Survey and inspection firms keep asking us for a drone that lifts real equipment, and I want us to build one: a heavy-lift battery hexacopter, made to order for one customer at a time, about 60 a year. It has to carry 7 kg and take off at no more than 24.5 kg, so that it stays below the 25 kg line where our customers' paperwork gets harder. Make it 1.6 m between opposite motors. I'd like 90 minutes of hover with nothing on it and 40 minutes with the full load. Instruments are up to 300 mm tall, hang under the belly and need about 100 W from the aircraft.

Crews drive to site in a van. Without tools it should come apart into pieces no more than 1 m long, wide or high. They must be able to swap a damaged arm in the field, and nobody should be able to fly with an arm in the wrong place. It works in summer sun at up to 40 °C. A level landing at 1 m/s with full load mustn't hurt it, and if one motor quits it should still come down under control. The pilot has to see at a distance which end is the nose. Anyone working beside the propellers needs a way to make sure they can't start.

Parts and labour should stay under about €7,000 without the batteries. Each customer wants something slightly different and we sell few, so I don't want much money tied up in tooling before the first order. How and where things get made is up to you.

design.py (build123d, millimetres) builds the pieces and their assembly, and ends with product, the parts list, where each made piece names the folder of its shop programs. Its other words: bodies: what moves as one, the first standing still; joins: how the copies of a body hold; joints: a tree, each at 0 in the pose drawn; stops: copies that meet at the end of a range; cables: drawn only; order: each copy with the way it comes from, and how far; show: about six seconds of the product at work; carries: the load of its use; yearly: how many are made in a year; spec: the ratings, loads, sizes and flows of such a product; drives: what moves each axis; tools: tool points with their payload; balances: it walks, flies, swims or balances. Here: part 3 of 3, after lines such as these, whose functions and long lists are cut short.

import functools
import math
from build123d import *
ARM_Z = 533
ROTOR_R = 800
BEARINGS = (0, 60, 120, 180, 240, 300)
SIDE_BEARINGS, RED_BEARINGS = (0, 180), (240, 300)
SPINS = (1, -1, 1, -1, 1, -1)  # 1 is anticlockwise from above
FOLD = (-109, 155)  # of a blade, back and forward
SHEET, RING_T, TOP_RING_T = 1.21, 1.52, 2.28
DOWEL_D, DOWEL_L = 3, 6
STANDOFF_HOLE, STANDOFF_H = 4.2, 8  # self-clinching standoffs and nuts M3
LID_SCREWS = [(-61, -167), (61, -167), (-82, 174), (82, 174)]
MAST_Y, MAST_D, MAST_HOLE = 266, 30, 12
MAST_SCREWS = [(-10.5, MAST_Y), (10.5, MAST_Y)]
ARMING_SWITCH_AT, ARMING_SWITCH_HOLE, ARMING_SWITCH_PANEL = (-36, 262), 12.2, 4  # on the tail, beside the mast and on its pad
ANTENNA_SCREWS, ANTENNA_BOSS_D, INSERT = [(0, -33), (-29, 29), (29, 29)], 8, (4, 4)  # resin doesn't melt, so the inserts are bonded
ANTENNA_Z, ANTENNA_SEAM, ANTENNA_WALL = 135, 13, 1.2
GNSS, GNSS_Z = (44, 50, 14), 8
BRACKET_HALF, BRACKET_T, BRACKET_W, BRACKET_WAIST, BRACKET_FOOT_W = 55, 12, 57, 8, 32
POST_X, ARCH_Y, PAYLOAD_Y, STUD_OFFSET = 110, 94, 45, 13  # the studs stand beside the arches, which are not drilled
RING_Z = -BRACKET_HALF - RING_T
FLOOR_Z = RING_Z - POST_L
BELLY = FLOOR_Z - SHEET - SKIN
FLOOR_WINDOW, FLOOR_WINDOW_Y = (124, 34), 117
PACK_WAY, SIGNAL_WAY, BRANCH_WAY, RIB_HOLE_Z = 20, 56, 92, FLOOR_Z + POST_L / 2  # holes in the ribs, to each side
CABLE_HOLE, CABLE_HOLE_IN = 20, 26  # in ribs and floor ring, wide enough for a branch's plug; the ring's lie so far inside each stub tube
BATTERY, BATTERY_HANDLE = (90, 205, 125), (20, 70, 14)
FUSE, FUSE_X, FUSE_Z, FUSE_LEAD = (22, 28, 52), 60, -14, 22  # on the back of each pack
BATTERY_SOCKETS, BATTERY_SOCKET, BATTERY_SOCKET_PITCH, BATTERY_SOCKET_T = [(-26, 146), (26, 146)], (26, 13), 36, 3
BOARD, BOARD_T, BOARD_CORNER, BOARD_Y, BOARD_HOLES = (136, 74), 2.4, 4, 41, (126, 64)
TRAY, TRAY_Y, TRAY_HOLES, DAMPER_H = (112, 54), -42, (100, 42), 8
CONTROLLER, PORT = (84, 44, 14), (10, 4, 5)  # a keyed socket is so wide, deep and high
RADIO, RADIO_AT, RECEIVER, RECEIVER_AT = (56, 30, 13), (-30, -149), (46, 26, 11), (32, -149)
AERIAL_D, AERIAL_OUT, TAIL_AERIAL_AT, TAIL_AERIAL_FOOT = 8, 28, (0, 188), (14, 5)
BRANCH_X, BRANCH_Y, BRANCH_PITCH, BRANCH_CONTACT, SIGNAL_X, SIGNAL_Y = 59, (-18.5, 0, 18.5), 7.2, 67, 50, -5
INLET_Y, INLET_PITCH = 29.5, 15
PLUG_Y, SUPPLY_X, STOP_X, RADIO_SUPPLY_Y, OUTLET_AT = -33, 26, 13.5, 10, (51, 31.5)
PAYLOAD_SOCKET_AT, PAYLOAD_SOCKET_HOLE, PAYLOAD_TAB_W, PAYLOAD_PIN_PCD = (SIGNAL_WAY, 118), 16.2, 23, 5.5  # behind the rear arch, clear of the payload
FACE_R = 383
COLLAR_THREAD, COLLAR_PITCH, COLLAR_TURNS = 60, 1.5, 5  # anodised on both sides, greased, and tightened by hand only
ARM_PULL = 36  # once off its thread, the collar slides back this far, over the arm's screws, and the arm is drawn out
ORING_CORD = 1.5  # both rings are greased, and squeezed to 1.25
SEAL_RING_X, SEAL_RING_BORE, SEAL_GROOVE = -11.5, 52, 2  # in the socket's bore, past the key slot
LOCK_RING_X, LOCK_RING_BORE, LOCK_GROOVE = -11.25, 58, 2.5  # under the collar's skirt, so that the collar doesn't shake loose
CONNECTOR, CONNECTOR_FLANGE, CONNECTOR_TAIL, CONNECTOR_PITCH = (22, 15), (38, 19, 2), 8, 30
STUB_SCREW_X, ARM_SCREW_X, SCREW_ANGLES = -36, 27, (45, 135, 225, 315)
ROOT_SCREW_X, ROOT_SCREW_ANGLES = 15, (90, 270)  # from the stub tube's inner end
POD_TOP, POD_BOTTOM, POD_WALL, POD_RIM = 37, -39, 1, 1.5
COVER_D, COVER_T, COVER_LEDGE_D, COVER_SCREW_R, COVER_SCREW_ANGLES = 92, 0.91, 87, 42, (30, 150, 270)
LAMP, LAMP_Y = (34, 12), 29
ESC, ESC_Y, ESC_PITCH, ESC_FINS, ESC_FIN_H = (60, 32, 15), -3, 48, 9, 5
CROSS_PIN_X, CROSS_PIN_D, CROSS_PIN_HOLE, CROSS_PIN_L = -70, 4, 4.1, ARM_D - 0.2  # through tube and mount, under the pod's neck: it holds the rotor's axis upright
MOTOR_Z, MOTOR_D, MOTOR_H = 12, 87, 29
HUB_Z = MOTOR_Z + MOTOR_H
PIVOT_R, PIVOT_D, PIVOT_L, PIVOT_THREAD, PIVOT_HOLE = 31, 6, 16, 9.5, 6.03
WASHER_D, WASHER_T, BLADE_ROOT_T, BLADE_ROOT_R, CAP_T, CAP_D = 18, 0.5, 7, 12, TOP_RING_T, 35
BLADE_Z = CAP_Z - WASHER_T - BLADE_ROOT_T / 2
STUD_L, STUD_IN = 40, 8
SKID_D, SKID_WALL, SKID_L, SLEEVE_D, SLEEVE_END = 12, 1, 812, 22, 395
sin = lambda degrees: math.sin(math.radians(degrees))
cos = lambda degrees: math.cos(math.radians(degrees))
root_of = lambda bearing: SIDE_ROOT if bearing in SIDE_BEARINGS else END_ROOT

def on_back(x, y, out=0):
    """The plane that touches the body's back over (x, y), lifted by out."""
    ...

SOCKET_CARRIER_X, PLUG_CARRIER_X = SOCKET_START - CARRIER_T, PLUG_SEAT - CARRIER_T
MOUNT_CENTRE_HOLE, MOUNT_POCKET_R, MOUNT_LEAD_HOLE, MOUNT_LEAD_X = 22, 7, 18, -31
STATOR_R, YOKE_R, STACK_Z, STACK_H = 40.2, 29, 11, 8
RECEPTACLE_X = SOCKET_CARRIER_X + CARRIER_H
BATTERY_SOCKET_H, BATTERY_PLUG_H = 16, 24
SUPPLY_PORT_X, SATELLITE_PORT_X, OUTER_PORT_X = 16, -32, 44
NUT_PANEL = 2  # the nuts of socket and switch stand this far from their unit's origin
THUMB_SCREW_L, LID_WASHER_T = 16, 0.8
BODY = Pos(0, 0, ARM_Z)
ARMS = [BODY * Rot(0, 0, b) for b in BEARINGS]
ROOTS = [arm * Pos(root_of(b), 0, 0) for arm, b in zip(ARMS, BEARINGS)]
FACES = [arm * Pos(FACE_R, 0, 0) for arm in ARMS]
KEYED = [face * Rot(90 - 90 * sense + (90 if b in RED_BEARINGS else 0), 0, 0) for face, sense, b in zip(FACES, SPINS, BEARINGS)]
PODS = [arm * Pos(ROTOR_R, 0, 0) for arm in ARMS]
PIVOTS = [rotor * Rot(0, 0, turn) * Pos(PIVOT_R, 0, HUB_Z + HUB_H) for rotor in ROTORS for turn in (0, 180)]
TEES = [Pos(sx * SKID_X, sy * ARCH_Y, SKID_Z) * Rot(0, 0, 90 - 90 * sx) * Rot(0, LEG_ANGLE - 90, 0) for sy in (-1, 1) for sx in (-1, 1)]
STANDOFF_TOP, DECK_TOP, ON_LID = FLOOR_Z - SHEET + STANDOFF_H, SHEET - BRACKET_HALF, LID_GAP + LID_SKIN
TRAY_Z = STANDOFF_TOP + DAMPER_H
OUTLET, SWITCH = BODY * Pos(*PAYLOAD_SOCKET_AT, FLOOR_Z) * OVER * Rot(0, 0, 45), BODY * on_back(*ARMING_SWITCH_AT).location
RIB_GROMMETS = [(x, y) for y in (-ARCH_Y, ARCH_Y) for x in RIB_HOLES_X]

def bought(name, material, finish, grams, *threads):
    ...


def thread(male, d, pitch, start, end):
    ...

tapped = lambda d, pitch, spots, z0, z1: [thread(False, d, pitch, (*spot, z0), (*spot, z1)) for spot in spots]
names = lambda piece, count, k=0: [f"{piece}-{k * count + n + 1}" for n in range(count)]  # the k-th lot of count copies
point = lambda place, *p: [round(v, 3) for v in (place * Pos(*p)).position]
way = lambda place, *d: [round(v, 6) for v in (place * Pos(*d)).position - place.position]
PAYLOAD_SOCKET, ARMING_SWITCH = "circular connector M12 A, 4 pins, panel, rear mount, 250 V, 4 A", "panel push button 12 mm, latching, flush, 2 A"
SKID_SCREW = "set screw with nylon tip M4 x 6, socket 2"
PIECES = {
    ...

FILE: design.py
    "Cable tie": {**bought("cable tie 2.5 x 100, nylon, 80 N", "PA6", "black plastic", 0.3), "flexible": True},
    "Damper": bought("silicone gel mount 8 x 8 M3, 0.3 N/mm, stud 6 mm and tapped hole", "silicone", "black rubber", 1.5, thread(True, 3, 0.5, (0, 0, 0), (0, 0, -6)), *tapped(3, 0.5, [(0, 0)], DAMPER_H, DAMPER_H - 4.5)),
    "Payload socket": bought(PAYLOAD_SOCKET, "brass, nickel plated", "nickel", 17.1, thread(True, 16, 1.5, (0, 0, 0), (0, 0, 10)), *tapped(12, 1, [(0, 0)], 1, 10)),
    "Payload socket insert": bought(PAYLOAD_SOCKET, "pa66", "black plastic", 2),
    "Payload socket contacts": bought(PAYLOAD_SOCKET, "brass, gold plated", "gold", 0.77),
    "Payload socket nut": bought(PAYLOAD_SOCKET, "brass, nickel plated", "nickel", 2.8, *tapped(16, 1.5, [(0, 0)], NUT_PANEL, NUT_PANEL + 3)),
    "Arming switch": bought(ARMING_SWITCH, "stainless steel 304", "stainless steel", 5, thread(True, 12, 0.75, (0, 0, 0), (0, 0, -12))),
    "Arming button": bought(ARMING_SWITCH, "stainless steel 304", "stainless steel", 0.8),

    "Arming switch nut": bought(ARMING_SWITCH, "nickel brass", "nickel", 1.1, *tapped(12, 0.75, [(0, 0)], -NUT_PANEL, -NUT_PANEL - 3)),
    "Rivet nut": bought("blind rivet nut M4, flat head, sheet 0.5-3, steel", "zinc steel", "zinc steel", 1.4, *tapped(4, 0.7, [(0, 0)], -5.5, -10)),
    "Thumb screw": bought("knurled aluminium thumb screw M4 x 16, with collar, head 16 x 9.5", "aluminium", "aluminium", 3.2, thread(True, 4, 0.7, (0, 0, 0), (0, 0, -THUMB_SCREW_L))),
    "Wing nut": bought("self-locking wing nut M4 with nylon insert, span 20", "zinc steel", "zinc steel", 2.2, *tapped(4, 0.7, [(0, 0)], 0, 5.2)),
    "Pivot screw": bought("shoulder screw 6 x 16, M5, ISO 7379, 12.9", "alloy steel 12.9", "steel", 7.3, thread(True, 5, 0.8, (0, 0, -2.4), (0, 0, -PIVOT_THREAD))),
    "Skid screw": bought(SKID_SCREW, "steel, 45H", "black steel", 0.3, thread(True, 4, 0.7, (0, 0, 1), (0, 0, 6))),
    "Skid screw tip": bought(SKID_SCREW, "pa66", "white nylon", 0.007),
    "Blade washer": bought(f"nylon shim washer 6.4 x {WASHER_D} x {WASHER_T}", "PA6", "white plastic", 0.13),
    "Wave washer": {"bought": "DIN137 M6"},
    "Pivot washer": {"bought": "ISO7089 M5"},
    "Pivot nut": {"bought": "ISO7040 M5"},
    "Lid washer": {"bought": "NYLON M4"},
    "Stud": {"bought": f"ROD M4x{STUD_L}"},
    "Antenna insert": {"bought": f"INSERT M3x{INSERT[1]}"},
    "Seal ring": {"bought": f"ORING {SEAL_RING_BORE}x{ORING_CORD}"},
    "Lock ring": {"bought": f"ORING {LOCK_RING_BORE}x{ORING_CORD}"},
    "Key pin": {"bought": f"ISO2338 {DOWEL_D}x{DOWEL_L}"},
    "Bracket dowel": {"bought": f"ISO2338 {DOWEL_D}x{DOWEL_L}"},
    "Standoff": {"bought": f"STANDOFF M3x{STANDOFF_H}", "finish": "stainless steel"},  # the hardened kind: the belly plate is as hard as the floor ring
    "Clinch nut": {"bought": "CLINCH M3", "finish": "stainless steel"},  # the age-hardened kind, for sheet up to 90 HRB: the floor ring has 87
    # Studs and screws that end in metal go in with threadlocker
    **{name: {"bought": size, "finish": "blackened steel"} for name, size in {
        "Mast screw": "TAPPING 2.9x9.5", "Cover screw": "TAPPING 2.2x6.5", "Payload screw": "ISO7380 M4x12", "Plate screw": "ISO7380 M3x5", "Board screw": "ISO7380 M3x6",
        "Post screw": "ISO7380 M4x8", "Bracket screw": "ISO7380 M3x8", "Battery socket screw": "ISO7380 M3x6", "Root screw": "ISO7380 M3x6",
        "Antenna screw": "ISO7380 M3x6", "Stub screw": "ISO7380 M3x8", "Arm screw": "ISO7380 M3x6", "Controller screw": "ISO7380 M3x5", "Motor screw": "ISO7380 M4x8",
        "Hub screw": "ISO4762 M3x8", "Receptacle screw": "TAPPING 2.2x6.5", "Plug screw": "TAPPING 2.2x6.5", "Leg screw": "ISO4026 M3x3"}.items()},
}


def of_kind(k, bearings, inside, outside):
    """The copy on arm k of a piece that comes in two kinds."""
    among = [b for b in BEARINGS if (b in bearings) == (BEARINGS[k] in bearings)]
    return f"{inside if BEARINGS[k] in bearings else outside}-{among.index(BEARINGS[k]) + 1}"


def put(what, source=None, travel=30):
    return {"put": [what] if isinstance(what, str) else what, **({"from": list(source), "travel": travel} if source else {})}


def lead(body, d, finish, points, place=BODY):
    """A cable along straight runs, bent round each corner."""
    p, bend = [(place * Pos(*q)).position for q in points], 3 * d
    runs = [(b - a).normalized() for a, b in zip(p, p[1:])]
    through = [(p[0], runs[0])]
    for corner, before, after in zip(p[1:], runs, runs[1:]):
        reach = max(bend * math.tan(math.radians(before.get_angle(after)) / 2), d)
        through += [(corner - before * reach, before), (corner + after * reach, after)]
    through.append((p[-1], runs[-1]))
    return {"d": d, "finish": finish, "through": [[body, [round(v, 2) for v in q], [round(v, 4) for v in run]] for q, run in through]}


ABOVE, BELOW = (0, 0, 1), (0, 0, -1)
PAIR = ((-1, "red rubber"), (1, "black rubber"))
BOARD_TOP, OVER_WIRES = STANDOFF_TOP + BOARD_T, RING_Z - 9
IN_PLUG = BOARD_TOP + 4.2  # the height at which a wire leaves a plug on the power board
BODIES, JOINS, JOINTS, STOPS, DRIVES, CABLES, ROOT_GROUPS, ARM_STEPS = {"frame": []}, [], [], [], [], [], [], []

for k, bearing in enumerate(BEARINGS):
    n, out, root, face, pod_at = k + 1, way(ARMS[k], 1, 0, 0), ROOTS[k], FACES[k], PODS[k]
    inward, one = [-v for v in out], lambda piece: f"{piece}-{k + 1}"
    stub_tube = of_kind(k, SIDE_BEARINGS, "Side stub tube", "End stub tube")
    tube, cup = (of_kind(k, RED_BEARINGS, f"Red {piece}", f"White {piece}") for piece in ("arm tube", "pod"))
    blades = names("Anticlockwise blade" if SPINS[k] > 0 else "Clockwise blade", 2, k // 2)
    stator = [one("Motor base"), one("Motor stator"), one("Motor winding"), *names("Motor bearing", 2, k)]
    bell, washers = [one("Motor bell"), one("Motor magnets")], names("Blade washer", 4, k)
    radially = lambda screws, angles: [put(screw, way(face, 0, -sin(a), cos(a)), 10) for screw, a in zip(screws, angles)]

    BODIES[f"arm {n}"] = [*map(one, ("Spigot", "Key pin", "Plug carrier", "Arm plug", "Motor mount", "Cross pin", "Pod cover", "Speed controller", "Lamp")), tube, cup, *stator,
                          *names("Plug screw", 2, k), *names("Arm screw", 4, k), *names("Motor screw", 4, k), *names("Controller screw", 2, k), *names("Cover screw", 3, k)]
    BODIES[f"collar {n}"] = [one("Collar")]
    BODIES[f"rotor {n}"] = [*bell, one("Hub"), one("Hub cap"), *names("Hub screw", 4, k), *washers,
                            *[copy for piece in ("Wave washer", "Pivot screw", "Pivot washer", "Pivot nut") for copy in names(piece, 2, k)]]
    JOINS += [[a, b, "glue"] for a, b in (
        (stub_tube, one("Wall bracket")), (one("Socket"), stub_tube), (stub_tube, "Lower shell-1"), (stub_tube, "Upper shell-1"),
        (one("Socket carrier"), one("Socket")), (one("Plug carrier"), one("Spigot")),
        (tube, one("Spigot")), (one("Motor mount"), tube), (one("Cross pin"), one("Motor mount")), (cup, tube), (one("Lamp"), one("Pod cover")))]
    JOINS += [[one("Key pin"), one("Spigot"), "press"], *[[pin, one("Wall bracket"), "press"] for pin in names("Bracket dowel", 4, k)]]
    STOPS += [{"joint": f"arm {n}", "at": 0, "between": [one("Spigot"), one("Socket")]}, {"joint": f"collar {n}", "at": 0, "between": [one("Collar"), one("Spigot")]}]
    JOINTS += [
        {"name": f"arm {n}", "type": "slide", "on": "frame", "moves": f"arm {n}", "at": point(face, 0, 0, 0), "axis": out, "range": [0, ARM_PULL - 1],
         "after": {f"collar {n}": 360 * ARM_PULL / COLLAR_PITCH}, "comes_out": True, "holds_by": [one("Collar"), one("Spigot")]},
        # The collar is free after five turns; it then slides, and leaves with the arm. Its whole way is given as turns
        {"name": f"collar {n}", "type": "screw", "on": "frame", "moves": f"collar {n}", "at": point(face, 0, 0, 0), "axis": out, "pitch": COLLAR_PITCH,
         "range": [0, 360 * ARM_PULL / COLLAR_PITCH], "comes_out": True, "holds_by": [one("Lock ring"), one("Collar")]},
        {"name": f"rotor {n}", "type": "hinge", "on": f"arm {n}", "moves": f"rotor {n}", "at": point(pod_at, 0, 0, HUB_Z), "axis": [0, 0, SPINS[k]]}]
    DRIVES += [{"joint": f"rotor {n}", "by": [one("Motor base"), one("Motor bell")], "rated": 2, "peak": 3, "speed": 3500 * 6, "brake": False}]
    for j, letter in enumerate("ab"):
        BODIES[f"blade {n}{letter}"] = [blades[j]]
        JOINTS += [{"name": f"blade {n}{letter}", "type": "hinge", "on": f"rotor {n}", "moves": f"blade {n}{letter}", "at": point(PIVOTS[2 * k + j], 0, 0, BLADE_Z),
                    "axis": [0, 0, SPINS[k]], "range": list(FOLD), "holds_by": [washers[2 * j + 1], blades[j]]}]
        STOPS += [{"joint": f"blade {n}{letter}", "at": FOLD[0], "between": [blades[j], one("Hub")]}]

    # Each bonded end gets its screws or its pin while the glue is wet
    ROOT_GROUPS += [
        {"group": f"socket {n}", "steps": [put(one("Socket")), put([one("Seal ring"), one("Lock ring")], out, 15), put(one("Socket carrier"), inward),
                                           put(one("Arm receptacle"), out, 55), put(names("Receptacle screw", 2, k), out, 55)]},
        {"group": f"root {n}", "steps": [
            put(one("Wall bracket")), put(names("Bracket dowel", 2, 2 * k), BELOW, 10), put(names("Bracket dowel", 2, 2 * k + 1), ABOVE, 10),
            put(stub_tube, out, 40), *radially(names("Root screw", 2, k), ROOT_SCREW_ANGLES), put(f"@socket {n}", out, 45), *radially(names("Stub screw", 4, k), SCREW_ANGLES)]}]
    ARM_STEPS += [
        {"group": f"cover {n}", "steps": [put(one("Pod cover")), put([one("Speed controller"), one("Lamp")], ABOVE), put(names("Controller screw", 2, k), BELOW, 10)]},
        {"group": f"whole arm {n}", "steps": [
            put(one("Spigot")), put(one("Plug carrier"), inward), put(one("Key pin"), way(KEYED[k], *ABOVE), 10), put(one("Arm plug"), inward, 35), put(names("Plug screw", 2, k), inward),
            put(one("Collar"), out, 70), put(tube, out, 45), *radially(names("Arm screw", 4, k), SCREW_ANGLES),
            put(one("Motor mount"), out), put(one("Cross pin"), ABOVE, 55), put(cup, out, 105), put(stator + bell, ABOVE, 40), put(names("Motor screw", 4, k), BELOW, 60),
            put(f"@cover {n}", BELOW), put(names("Cover screw", 3, k), BELOW, 10)]},
        put(f"@whole arm {n}", out, 50)]

    # From the power board under the deck, up through the floor ring and along the stub; then from the arm's plug, past the cross pin, to its speed controller
    side, row = (1 if cos(bearing) > 0 else -1), 1 + round(sin(bearing))
    rise, row_y, esc_z, esc_top = root_of(bearing) - CABLE_HOLE_IN, BOARD_Y + BRANCH_Y[row], POD_BOTTOM + COVER_T + (ESC[2] - ESC_FIN_H) / 2, POD_BOTTOM + COVER_T + ESC[2] - ESC_FIN_H
    for d, finish, across, plug_y, past in ((3.5, "red rubber", -3, BRANCH_PITCH / 2, -5), (3.5, "black rubber", 0.5, -BRANCH_PITCH / 2, 5), (2, "white rubber", 3.7, SIGNAL_Y, 9)):
        along = lambda r, z: tuple((Rot(0, 0, bearing) * Pos(r, across * side * (-1 if row == 2 else 1), z)).position)
        y, level = row_y + side * plug_y, RIB_HOLE_Z + across
        start = [(side * BRANCH_CONTACT, y, IN_PLUG)] if d > 2 else [(side * SIGNAL_X, y, IN_PLUG), (side * SIGNAL_X, y, level)]
        approach = [(side * rise, y, level)] if row == 1 else [(side * BRANCH_WAY, y, level), (side * BRANCH_WAY, (row - 1) * (ARCH_Y + 8), level)]
        CABLES += [lead("frame", d, finish, [*start, *approach, along(rise, level), along(rise, 0), along(FACE_R + RECEPTACLE_X - CONNECTOR_TAIL, 0)]),
                   lead(f"arm {n}", d, finish, [(FACE_R + PLUG_CARRIER_X + CONNECTOR_TAIL - ROTOR_R, *((0, past * SPINS[k]) if bearing in RED_BEARINGS else (past, 0))), (CROSS_PIN_X, past, 0), (-ESC[0] / 2 - 10, past, esc_z), (-ESC[0] / 2, past, esc_z)], pod_at)]
    CABLES += [lead(f"arm {n}", 3, finish, [(2.5 - ESC[0] / 2, y, esc_top), (2.5 - ESC[0] / 2, y, -14), (MOUNT_LEAD_X, y, 0), (MOUNT_LEAD_X, y, MOTOR_Z + STACK_Z - 5)], pod_at)
               for y, finish in ((-3.1, "yellow rubber"), (0, "blue rubber"), (3.1, "black rubber"))]
    CABLES += [lead(f"arm {n}", 1.2, finish, [(x, LAMP_Y - LAMP[1] / 2 - 2, esc_z - 2), (x, ESC_Y + ESC[1] / 2, esc_z - 2)], pod_at) for x, finish in PAIR]

# Blades are fitted in matched pairs, and each propeller is balanced on its hub's pilot
for k in range(len(BEARINGS)):
    washers, blades = names("Blade washer", 4, k), [BODIES[f"blade {k + 1}{letter}"][0] for letter in "ab"]
    ARM_STEPS += [
        {"group": f"propeller {k + 1}", "steps": [
            put(f"Hub-{k + 1}"), put(names("Wave washer", 2, k), ABOVE), put(washers[::2], ABOVE), put(blades, ABOVE), put(washers[1::2], ABOVE), put(f"Hub cap-{k + 1}", ABOVE),
            put(names("Pivot screw", 2, k), ABOVE), put(names("Pivot washer", 2, k), BELOW), put(names("Pivot nut", 2, k), BELOW)]},
        put(f"@propeller {k + 1}", ABOVE), put(names("Hub screw", 4, k), ABOVE, 40)]

# Each pack's plus goes up through its fuse and over to the plug; from the socket, both leads pass the rear rib to the power board
for x, socket_y in BATTERY_SOCKETS:
    side, back, plug_top, level = math.copysign(1, x), BATTERY[1] / 2, BATTERY_SOCKET_H + BATTERY_PLUG_H - BRACKET_HALF, RIB_HOLE_Z
    fuse, arc = (side * FUSE_X, back + FUSE_LEAD), FUSE_Z + FUSE[2] + FUSE_LEAD
    CABLES += [lead("frame", 6, "red rubber", [(fuse[0], back, FUSE_Z - FUSE_LEAD), (*fuse, FUSE_Z - FUSE_LEAD), (*fuse, FUSE_Z)])]
    for pole, finish in PAIR:
        x_socket, x_rib, x_pad = x + side * pole * INLET_PITCH / 2, side * (PACK_WAY + pole * 3.1), side * (PACK_WAY + pole * INLET_PITCH / 2)
        start = [(*fuse, FUSE_Z + FUSE[2]), (*fuse, arc), (x_socket, socket_y, arc)] if pole < 0 else [(x_socket, back, 20), (x_socket, socket_y, 20)]
        CABLES += [lead("frame", 6, finish, [*start, (x_socket, socket_y, plug_top)]),
                   lead("frame", 6, finish, [(x_socket, socket_y, RING_Z - 1.5), (x_socket, socket_y, level), (x_rib, ARCH_Y + 12, level), (x_rib, ARCH_Y - 6, level), (x_pad, BOARD_Y + INLET_Y, BOARD_TOP + 6)])]

FC_FRONT, FC_BACK = (TRAY_Y + s * (CONTROLLER[1] / 2 - PORT[1]) for s in (-1, 1))
FC_MID, PLUGS_Y, BESIDE_FUSES = TRAY_Z + SHEET + CONTROLLER[2] / 2, BOARD_Y + PLUG_Y, BOARD[0] / 2 - 6
CABLES += [lead("frame", d, finish, [(x, PLUGS_Y, IN_PLUG), (x, PLUGS_Y, FC_MID), (port, FC_BACK + 10, FC_MID), (port, FC_BACK, FC_MID)])
           for x, port, d, finish in ((0, 0, 2.4, "grey rubber"), *[(s * SUPPLY_X + pole, s * SUPPLY_PORT_X + pole, 1.4, finish) for s in (-1, 1) for pole, finish in PAIR])]
# Over the board, clear of its fuses, and through the rear rib
aft = lambda side, dx, dz: [(side * BESIDE_FUSES + dx, y, OVER_WIRES + dz) for y in (PLUGS_Y + 4 - side * dx, ARCH_Y - 30)] + [(side * SIGNAL_WAY + dx, y, RIB_HOLE_Z + dz) for y in (ARCH_Y - 10, ARCH_Y + 30)]
CABLES += [lead("frame", 4, "black rubber", [(SATELLITE_PORT_X, FC_BACK, FC_MID), (SATELLITE_PORT_X, -6, FC_MID), *aft(-1, 0, 0), (-20, 200, OVER_WIRES), (0, MAST_Y, 0), (0, MAST_Y, ANTENNA_Z + GNSS_Z)])]
WINDOW_Y = -FLOOR_WINDOW_Y - 9
# From a socket in the back of a radio unit, down through the floor ring's window
from_port = lambda unit_at, size, x, z, depth=PORT[1]: [(x, y, size[2] / 2 - BRACKET_HALF) for y in (unit_at[1] + size[1] / 2 - depth, WINDOW_Y)] + [(x, WINDOW_Y, z)]
for pole, finish in PAIR:
    (outlet_x, outlet_y), (socket_x, socket_y), dx = OUTLET_AT, PAYLOAD_SOCKET_AT, 0.8 * pole
    tab = [tuple(on_back(*ARMING_SWITCH_AT).from_local_coords((2.5 * pole, 0, z))) for z in (-40, -23)]
    contact, level = (socket_x + pole * PAYLOAD_PIN_PCD / 2, socket_y), RIB_HOLE_Z + 3
    CABLES += [lead("frame", 1.2, finish, [(dx - STOP_X, PLUGS_Y, IN_PLUG), (dx - STOP_X, PLUGS_Y + dx, OVER_WIRES + 4), *aft(-1, dx, 4), (dx - 40, 200, OVER_WIRES + 4), *tab]),
               lead("frame", 1.2, finish, [*from_port(RECEIVER_AT, RECEIVER, OUTER_PORT_X + dx, level), (SIGNAL_WAY - 3 + dx, -ARCH_Y - 8, level), (SIGNAL_WAY - 3 + dx, -8 + dx, level),
                                           (STOP_X + dx, PLUGS_Y + 2 * dx, OVER_WIRES + 2), (STOP_X + dx, PLUGS_Y, IN_PLUG)]),
               lead("frame", 1.4, finish, [*from_port(RADIO_AT, RADIO, dx - OUTER_PORT_X, RIB_HOLE_Z), *[(x + pole, y, RIB_HOLE_Z) for x, y in (
                   (3 - SIGNAL_WAY, -ARCH_Y - 8), (3 - SIGNAL_WAY, -4), (-31, PLUGS_Y + 6), (-SUPPLY_X, BOARD_Y + RADIO_SUPPLY_Y))], (pole - SUPPLY_X, BOARD_Y + RADIO_SUPPLY_Y, IN_PLUG)]),
               lead("frame", 1.8, finish, [(outlet_x + 2 * pole, BOARD_Y + outlet_y, BOARD_TOP + 8), (outlet_x + 2 * pole, BOARD_Y + outlet_y, OVER_WIRES), (SIGNAL_WAY - 2 + 2 * pole, ARCH_Y - 6, level),
                                           (*contact, level), (*contact, FLOOR_Z + 13)])]
CABLES += [lead("frame", 1.2, finish, [*from_port(unit_at, size, side * PACK_WAY + dx, FC_MID), (side * PACK_WAY + dx, FC_FRONT, FC_MID)])
           for unit_at, size, side in ((RADIO_AT, RADIO, -1), (RECEIVER_AT, RECEIVER, 1)) for dx, finish in ((-1.3, "red rubber"), (0, "black rubber"), (1.3, "white rubber"))]
(AERIAL_X, AERIAL_Y), AERIAL_Z, COAX_X, COAX_Z = TAIL_AERIAL_AT, TAIL_AERIAL_FOOT[1] / 2 - BRACKET_HALF, SIGNAL_WAY + 4, RIB_HOLE_Z - 2
CABLES += [lead("frame", 1.8, "grey rubber", [
    *from_port(RECEIVER_AT, RECEIVER, RECEIVER_AT[0], COAX_Z, 0), (COAX_X, -ARCH_Y - 8, COAX_Z),
    (COAX_X, -ARCH_Y + 12, COAX_Z), *aft(1, 0, 0)[:2], (COAX_X, ARCH_Y - 8, COAX_Z), (COAX_X + 4, ARCH_Y + 34, COAX_Z),
    (AERIAL_X + 24, AERIAL_Y, COAX_Z), (AERIAL_X + 24, AERIAL_Y, AERIAL_Z), (AERIAL_X + TAIL_AERIAL_FOOT[0] / 2, AERIAL_Y, AERIAL_Z)])]

STRIPS = [*names("Nose strip", 2), *names("Front strip", 2), *names("Rear strip", 2), "Tail strip-1"]
# Metal and carbon are bonded with epoxy, which with the anodising keeps the two apart; polycarbonate is bonded with polyurethane, which gives with heat
JOINS += [[a, b, "glue"] for a, b in (
    ("Upper shell-1", "Lower shell-1"), ("Belly plate-1", "Lower shell-1"), ("Lid seal-1", "Upper shell-1"), ("Crest-1", "Lid-1"), ("Mast-1", "Upper shell-1"), ("Mast pad-1", "Upper shell-1"),
    *[(insert, "Antenna cap-1") for insert in names("Antenna insert", 3)], *[(pad, "Belly plate-1") for pad in names("Belly washer", 4) + names("Leg pad", 4)],
    *[(strip, shell) for strip in STRIPS for shell in ("Lower shell-1", "Upper shell-1")], *[(washer, "Lid-1") for washer in names("Lid washer", 4)],
    *[(f"Saddle-{k + 1}", f"Arch-{k // 2 % 2 + 1}") for k in range(8)],
    *[(rib, plate) for rib in names("Floor rib", 2) for plate in ("Belly plate-1", "Floor ring-1")],
    *[(f"Tee bush-{k + 1}", f"Tee-{k + 1}") for k in range(4)], *[(f"Tee-{k + 1}", f"Arch-{k // 2 + 1}") for k in range(4)],
    *[(f"Skid tip-{k + 1}", f"Skid-{k % 2 + 1}") for k in range(4)])]
# Double-sided foam tape, which peels off when the unit is changed
JOINS += [[a, b, "glue"] for a, b in (
    ("Satellite receiver-1", "Antenna tray-1"), ("Flight controller-1", "Controller tray-1"), ("Telemetry radio-1", "Floor ring-1"), ("Control receiver-1", "Floor ring-1"),
    ("Tail aerial-1", "Floor ring-1"), ("Pack fuse-1", "Battery-1"), ("Pack fuse-2", "Battery-2"))]
# The payload socket comes with its insert potted in
JOINS += [["Payload socket insert-1", "Payload socket-1", "glue"]]
BODIES["button"] = ["Arming button-1"]
JOINTS += [{"name": "arming button", "type": "slide", "on": "frame", "moves": "button", "at": point(SWITCH, 0, 0, 1.5), "axis": way(SWITCH, *BELOW), "range": [0, 1.5]}]
# The battery plugs are held by their sprung contacts, and are pulled by hand
JOINS += [[f"Battery plug-{k}", f"Battery socket-{k}", "press"] for k in (1, 2)]
JOINS += [[a, b, "press"] for a, b in (
    *[(standoff, "Belly plate-1") for standoff in names("Standoff", 8)], *[(nut, "Floor ring-1") for nut in names("Clinch nut", 8)],
    *[(f"{colour} sleeve-{k}", f"Skid-{k}") for colour in ("Red", "Grey") for k in (1, 2)])]
JOINS += [[nut, "Upper shell-1", "crimp"] for nut in names("Rivet nut", 4)]
# The straps close by hook and loop
JOINS += [[strap, held, "tie"] for strap in names("Strap", 2) for held in ("Battery-1", "Battery-2", "Deck-1")]

lid_ways = [list(on_back(*spot).z_dir) for spot in LID_SCREWS]
ORDER = [
    {"group": "floor", "steps": [
        put("Belly plate-1"), put(names("Standoff", 8), BELOW, 12), put(names("Belly washer", 4) + names("Leg pad", 4), BELOW),
        put(["Payload socket-1", "Payload socket insert-1", "Payload socket contacts-1"], ABOVE), put("Payload socket nut-1", BELOW),
        put("Power board-1", ABOVE), put(names("Damper", 4), ABOVE), put("Controller tray-1", ABOVE), put(names("Board screw", 4) + names("Plate screw", 4), ABOVE), put("Flight controller-1", ABOVE)]},
    *ROOT_GROUPS,
    {"group": "spider", "steps": [
        put("Floor ring-1"), put(names("Clinch nut", 8), BELOW),
        put([*names("Battery socket", 2), "Telemetry radio-1", "Control receiver-1", "Tail aerial-1"], ABOVE), put(names("Battery socket screw", 4), ABOVE),
        *[put(f"@root {k + 1}", ABOVE) for k in range(len(BEARINGS))], put(names("Bracket screw", 12), BELOW),
        # The grommets wait on each branch's wires, and are pushed home once its plug is through the hole
        put(names("Ring grommet", 6), ABOVE), {"put": names("Cable tie", 6), "in_place": "tied"}]},
    {"group": "cap", "steps": [put("Antenna cap-1"), put(names("Antenna insert", 3), BELOW)]},
    {"group": "antenna", "steps": [
        put("Mast-1"), put("Antenna tray-1", ABOVE), put(names("Mast screw", 2, 1), ABOVE), put("Satellite receiver-1", ABOVE), put("@cap", ABOVE, 40), put(names("Antenna screw", 3), BELOW, 10)]},
    {"group": "top", "steps": [
        put("Upper shell-1"), *[put(nut, up) for nut, up in zip(names("Rivet nut", 4), lid_ways)], put("Mast pad-1", BELOW, 90), put("@antenna", ABOVE),
        *[put(screw, -on_back(*spot).z_dir, 15) for screw, spot in zip(names("Mast screw", 2), MAST_SCREWS)], put("Lid seal-1", ABOVE, 60),
        put(["Arming switch-1", "Arming button-1"], way(SWITCH, *ABOVE)), put("Arming switch nut-1", way(SWITCH, *BELOW), 25)]},
    *[{"group": f"tee {k + 1}", "steps": [put(f"Tee-{k + 1}"), put(f"Tee bush-{k + 1}", (0, 1, 0), 40)]} for k in range(4)],
    {"group": "lid", "steps": [put("Lid-1"), put("Crest-1", ABOVE), *[put(washer, up) for washer, up in zip(names("Lid washer", 4), lid_ways)]]},
    *[{"group": f"arch {k + 1}", "steps": [put(f"Arch-{k + 1}"), put(names("Saddle", 2, k), ABOVE), put(names("Saddle", 2, k + 2), BELOW)]} for k in range(2)],
    *[{"group": f"pack {k}", "steps": [put(f"Battery-{k}"), put(f"Pack fuse-{k}", (0, 1, 0))]} for k in (1, 2)],
    put("Lower shell-1"), put(STRIPS, ABOVE), put("@floor", ABOVE, 120), put(names("Post", 8), ABOVE, 110), put(names("Floor rib", 2), ABOVE, 110),
    put(names("Payload screw", 4), BELOW), put(names("Stud", 4), BELOW, 40),
    put("@spider", ABOVE, 90), put(names("Post screw", 8), ABOVE, 130), *[put(f"Rib grommet-{k + 1}", (0, y / ARCH_Y, 0), 8) for k, (_, y) in enumerate(RIB_GROMMETS)],
    put("Top ring-1", ABOVE), put(names("Bracket screw", 12, 1), ABOVE), put("@top", ABOVE, 70),
    put("@arch 1", BELOW, 45), put("@arch 2", BELOW, 45), put(names("Wing nut", 4), BELOW),
    *[step for k, tee in enumerate(TEES) for step in (put(f"@tee {k + 1}", way(tee, 0, 0, -1), 35), put(f"Leg screw-{k + 1}", way(tee, 1, 0, 0), 10))],
    put(names("Skid", 2), (0, -1, 0), SKID_L), *[put([f"Skid screw-{k + 1}", f"Skid screw tip-{k + 1}"], way(tee, 1, 0, 0), 10) for k, tee in enumerate(TEES)],
    put(names("Red sleeve", 2), (0, -1, 0), 310), put(names("Grey sleeve", 2), (0, 1, 0), 310), put(names("Skid tip", 2), (0, -1, 0)), put(names("Skid tip", 2, 1), (0, 1, 0)),
    put("Deck-1", ABOVE, 190), put(names("Plate screw", 4, 1), ABOVE, 190), put("@pack 1", ABOVE, 190), put("@pack 2", ABOVE, 190),
    # The straps are laid under the deck before it is screwed down, and are only closed here
    {"put": names("Strap", 2), "in_place": "threaded"}, {"put": names("Battery plug", 2), "path": [[0, 0, 30], [0, -20, 0], [0, 0, 150]]},
    put("@lid", ABOVE, 60), *[put(screw, up) for screw, up in zip(names("Thumb screw", 4), lid_ways)], *ARM_STEPS]

fold = lambda degrees: {f"blade {k + 1}{letter}": side * degrees for k in range(len(BEARINGS)) for letter, side in (("a", 1), ("b", -1))}
spin = lambda degrees: {f"rotor {k + 1}": degrees for k in range(len(BEARINGS))}
product = {
    "name": "Heavy-lift industrial hexacopter, 1.6 m",
    "yearly": 60,
    "pieces": PIECES, "bodies": BODIES, "joins": JOINS, "joints": JOINTS, "stops": STOPS, "drives": DRIVES, "order": ORDER,
    "tools": [{"on": "Belly plate-1", "at": [0, 0, ARM_Z + BELLY], "payload_kg": 7}],
    "balances": True,
    # 44.4 V from two packs in parallel, 56 A in a loaded hover and 180 A at full throttle: each pack through its 100 A fuse (8 AWG) to an anti-spark socket, then to two screw terminals on the power board.
    #   Six branches (14 AWG, 35 A peak), each with a 40 A fuse and an XT60 socket on the board, run through stub, arm connector and arm to each speed controller (60 A), and three phase wires on to its motor.
    #   A fault in one arm opens that fuse alone, and the aircraft lands on five rotors.
    #   Each lamp hangs on its speed controller's 12 V output. The payload socket has a branch of its own, fused at 4 A.
    #   Every lead ends in a keyed plug, a ring lug or a bullet, and has enough slack in its tube to draw a connector out by the mouth; these ends and the slack are left out
    #   At 50.4 V fully charged, no metal needs an earth.
    # 5 V from three fused 100 V regulators on the power board, 1 A each. Two go to the flight controller's two inputs, and either alone carries it with satellite and control receiver (0.8 A);
    #   the third feeds the telemetry radio (0.4 A).
    # Signals: the flight controller's bus cable takes six throttle lines to the power board and the packs' voltage back; a twisted pair goes on to each speed controller.
    #   The motors have neither brake nor encoder. The control receiver listens on two upright aerials, one before the packs and one behind.
    # Lost link: the motors keep running. The flight controller hovers, then returns to its take-off point and lands; without satellites, or on low packs, it lands where it is.
    #   It stops the motors only once it has landed.
    # Stop: the latching switch on the tail, or the control receiver's switched output, ties all six throttle lines to ground on the power board, whatever the flight controller sends.
    #   The receiver switches only on the transmitter's guarded stop switch, and holds its last state when the link is lost.
    #   The tail switch is latched in for all work near the rotors. Releasing it starts nothing: the pilot steps back and arms by radio. Pulling the battery plugs isolates.
    "cables": CABLES,
    "show": [{"move": fold(75), "seconds": 0.8}, {"move": {**fold(0), **spin(180)}, "seconds": 1.2}, {"move": spin(1080), "seconds": 1.5, "steady": True},
             {"move": spin(3240), "seconds": 2.2, "steady": True}, {"move": spin(3600), "seconds": 0.8}],
    "carries": [{"on": names("Payload screw", 4), "newtons": 69}],
    "spec": {"grams": 17500, "volts": 44.4, "watts": 1500, "run_hours": 1.5,
             "loads": [{"on": "Motor mount-1", "newtons": 120, "way": [0, 0, 1], "at": point(PODS[0], 0, 0, MOTOR_Z)},
                       {"on": "Floor rib-1", "newtons": 390, "way": [0, 0, -1], "at": point(BODY, 0, -ARCH_Y, RING_Z)}]},
}
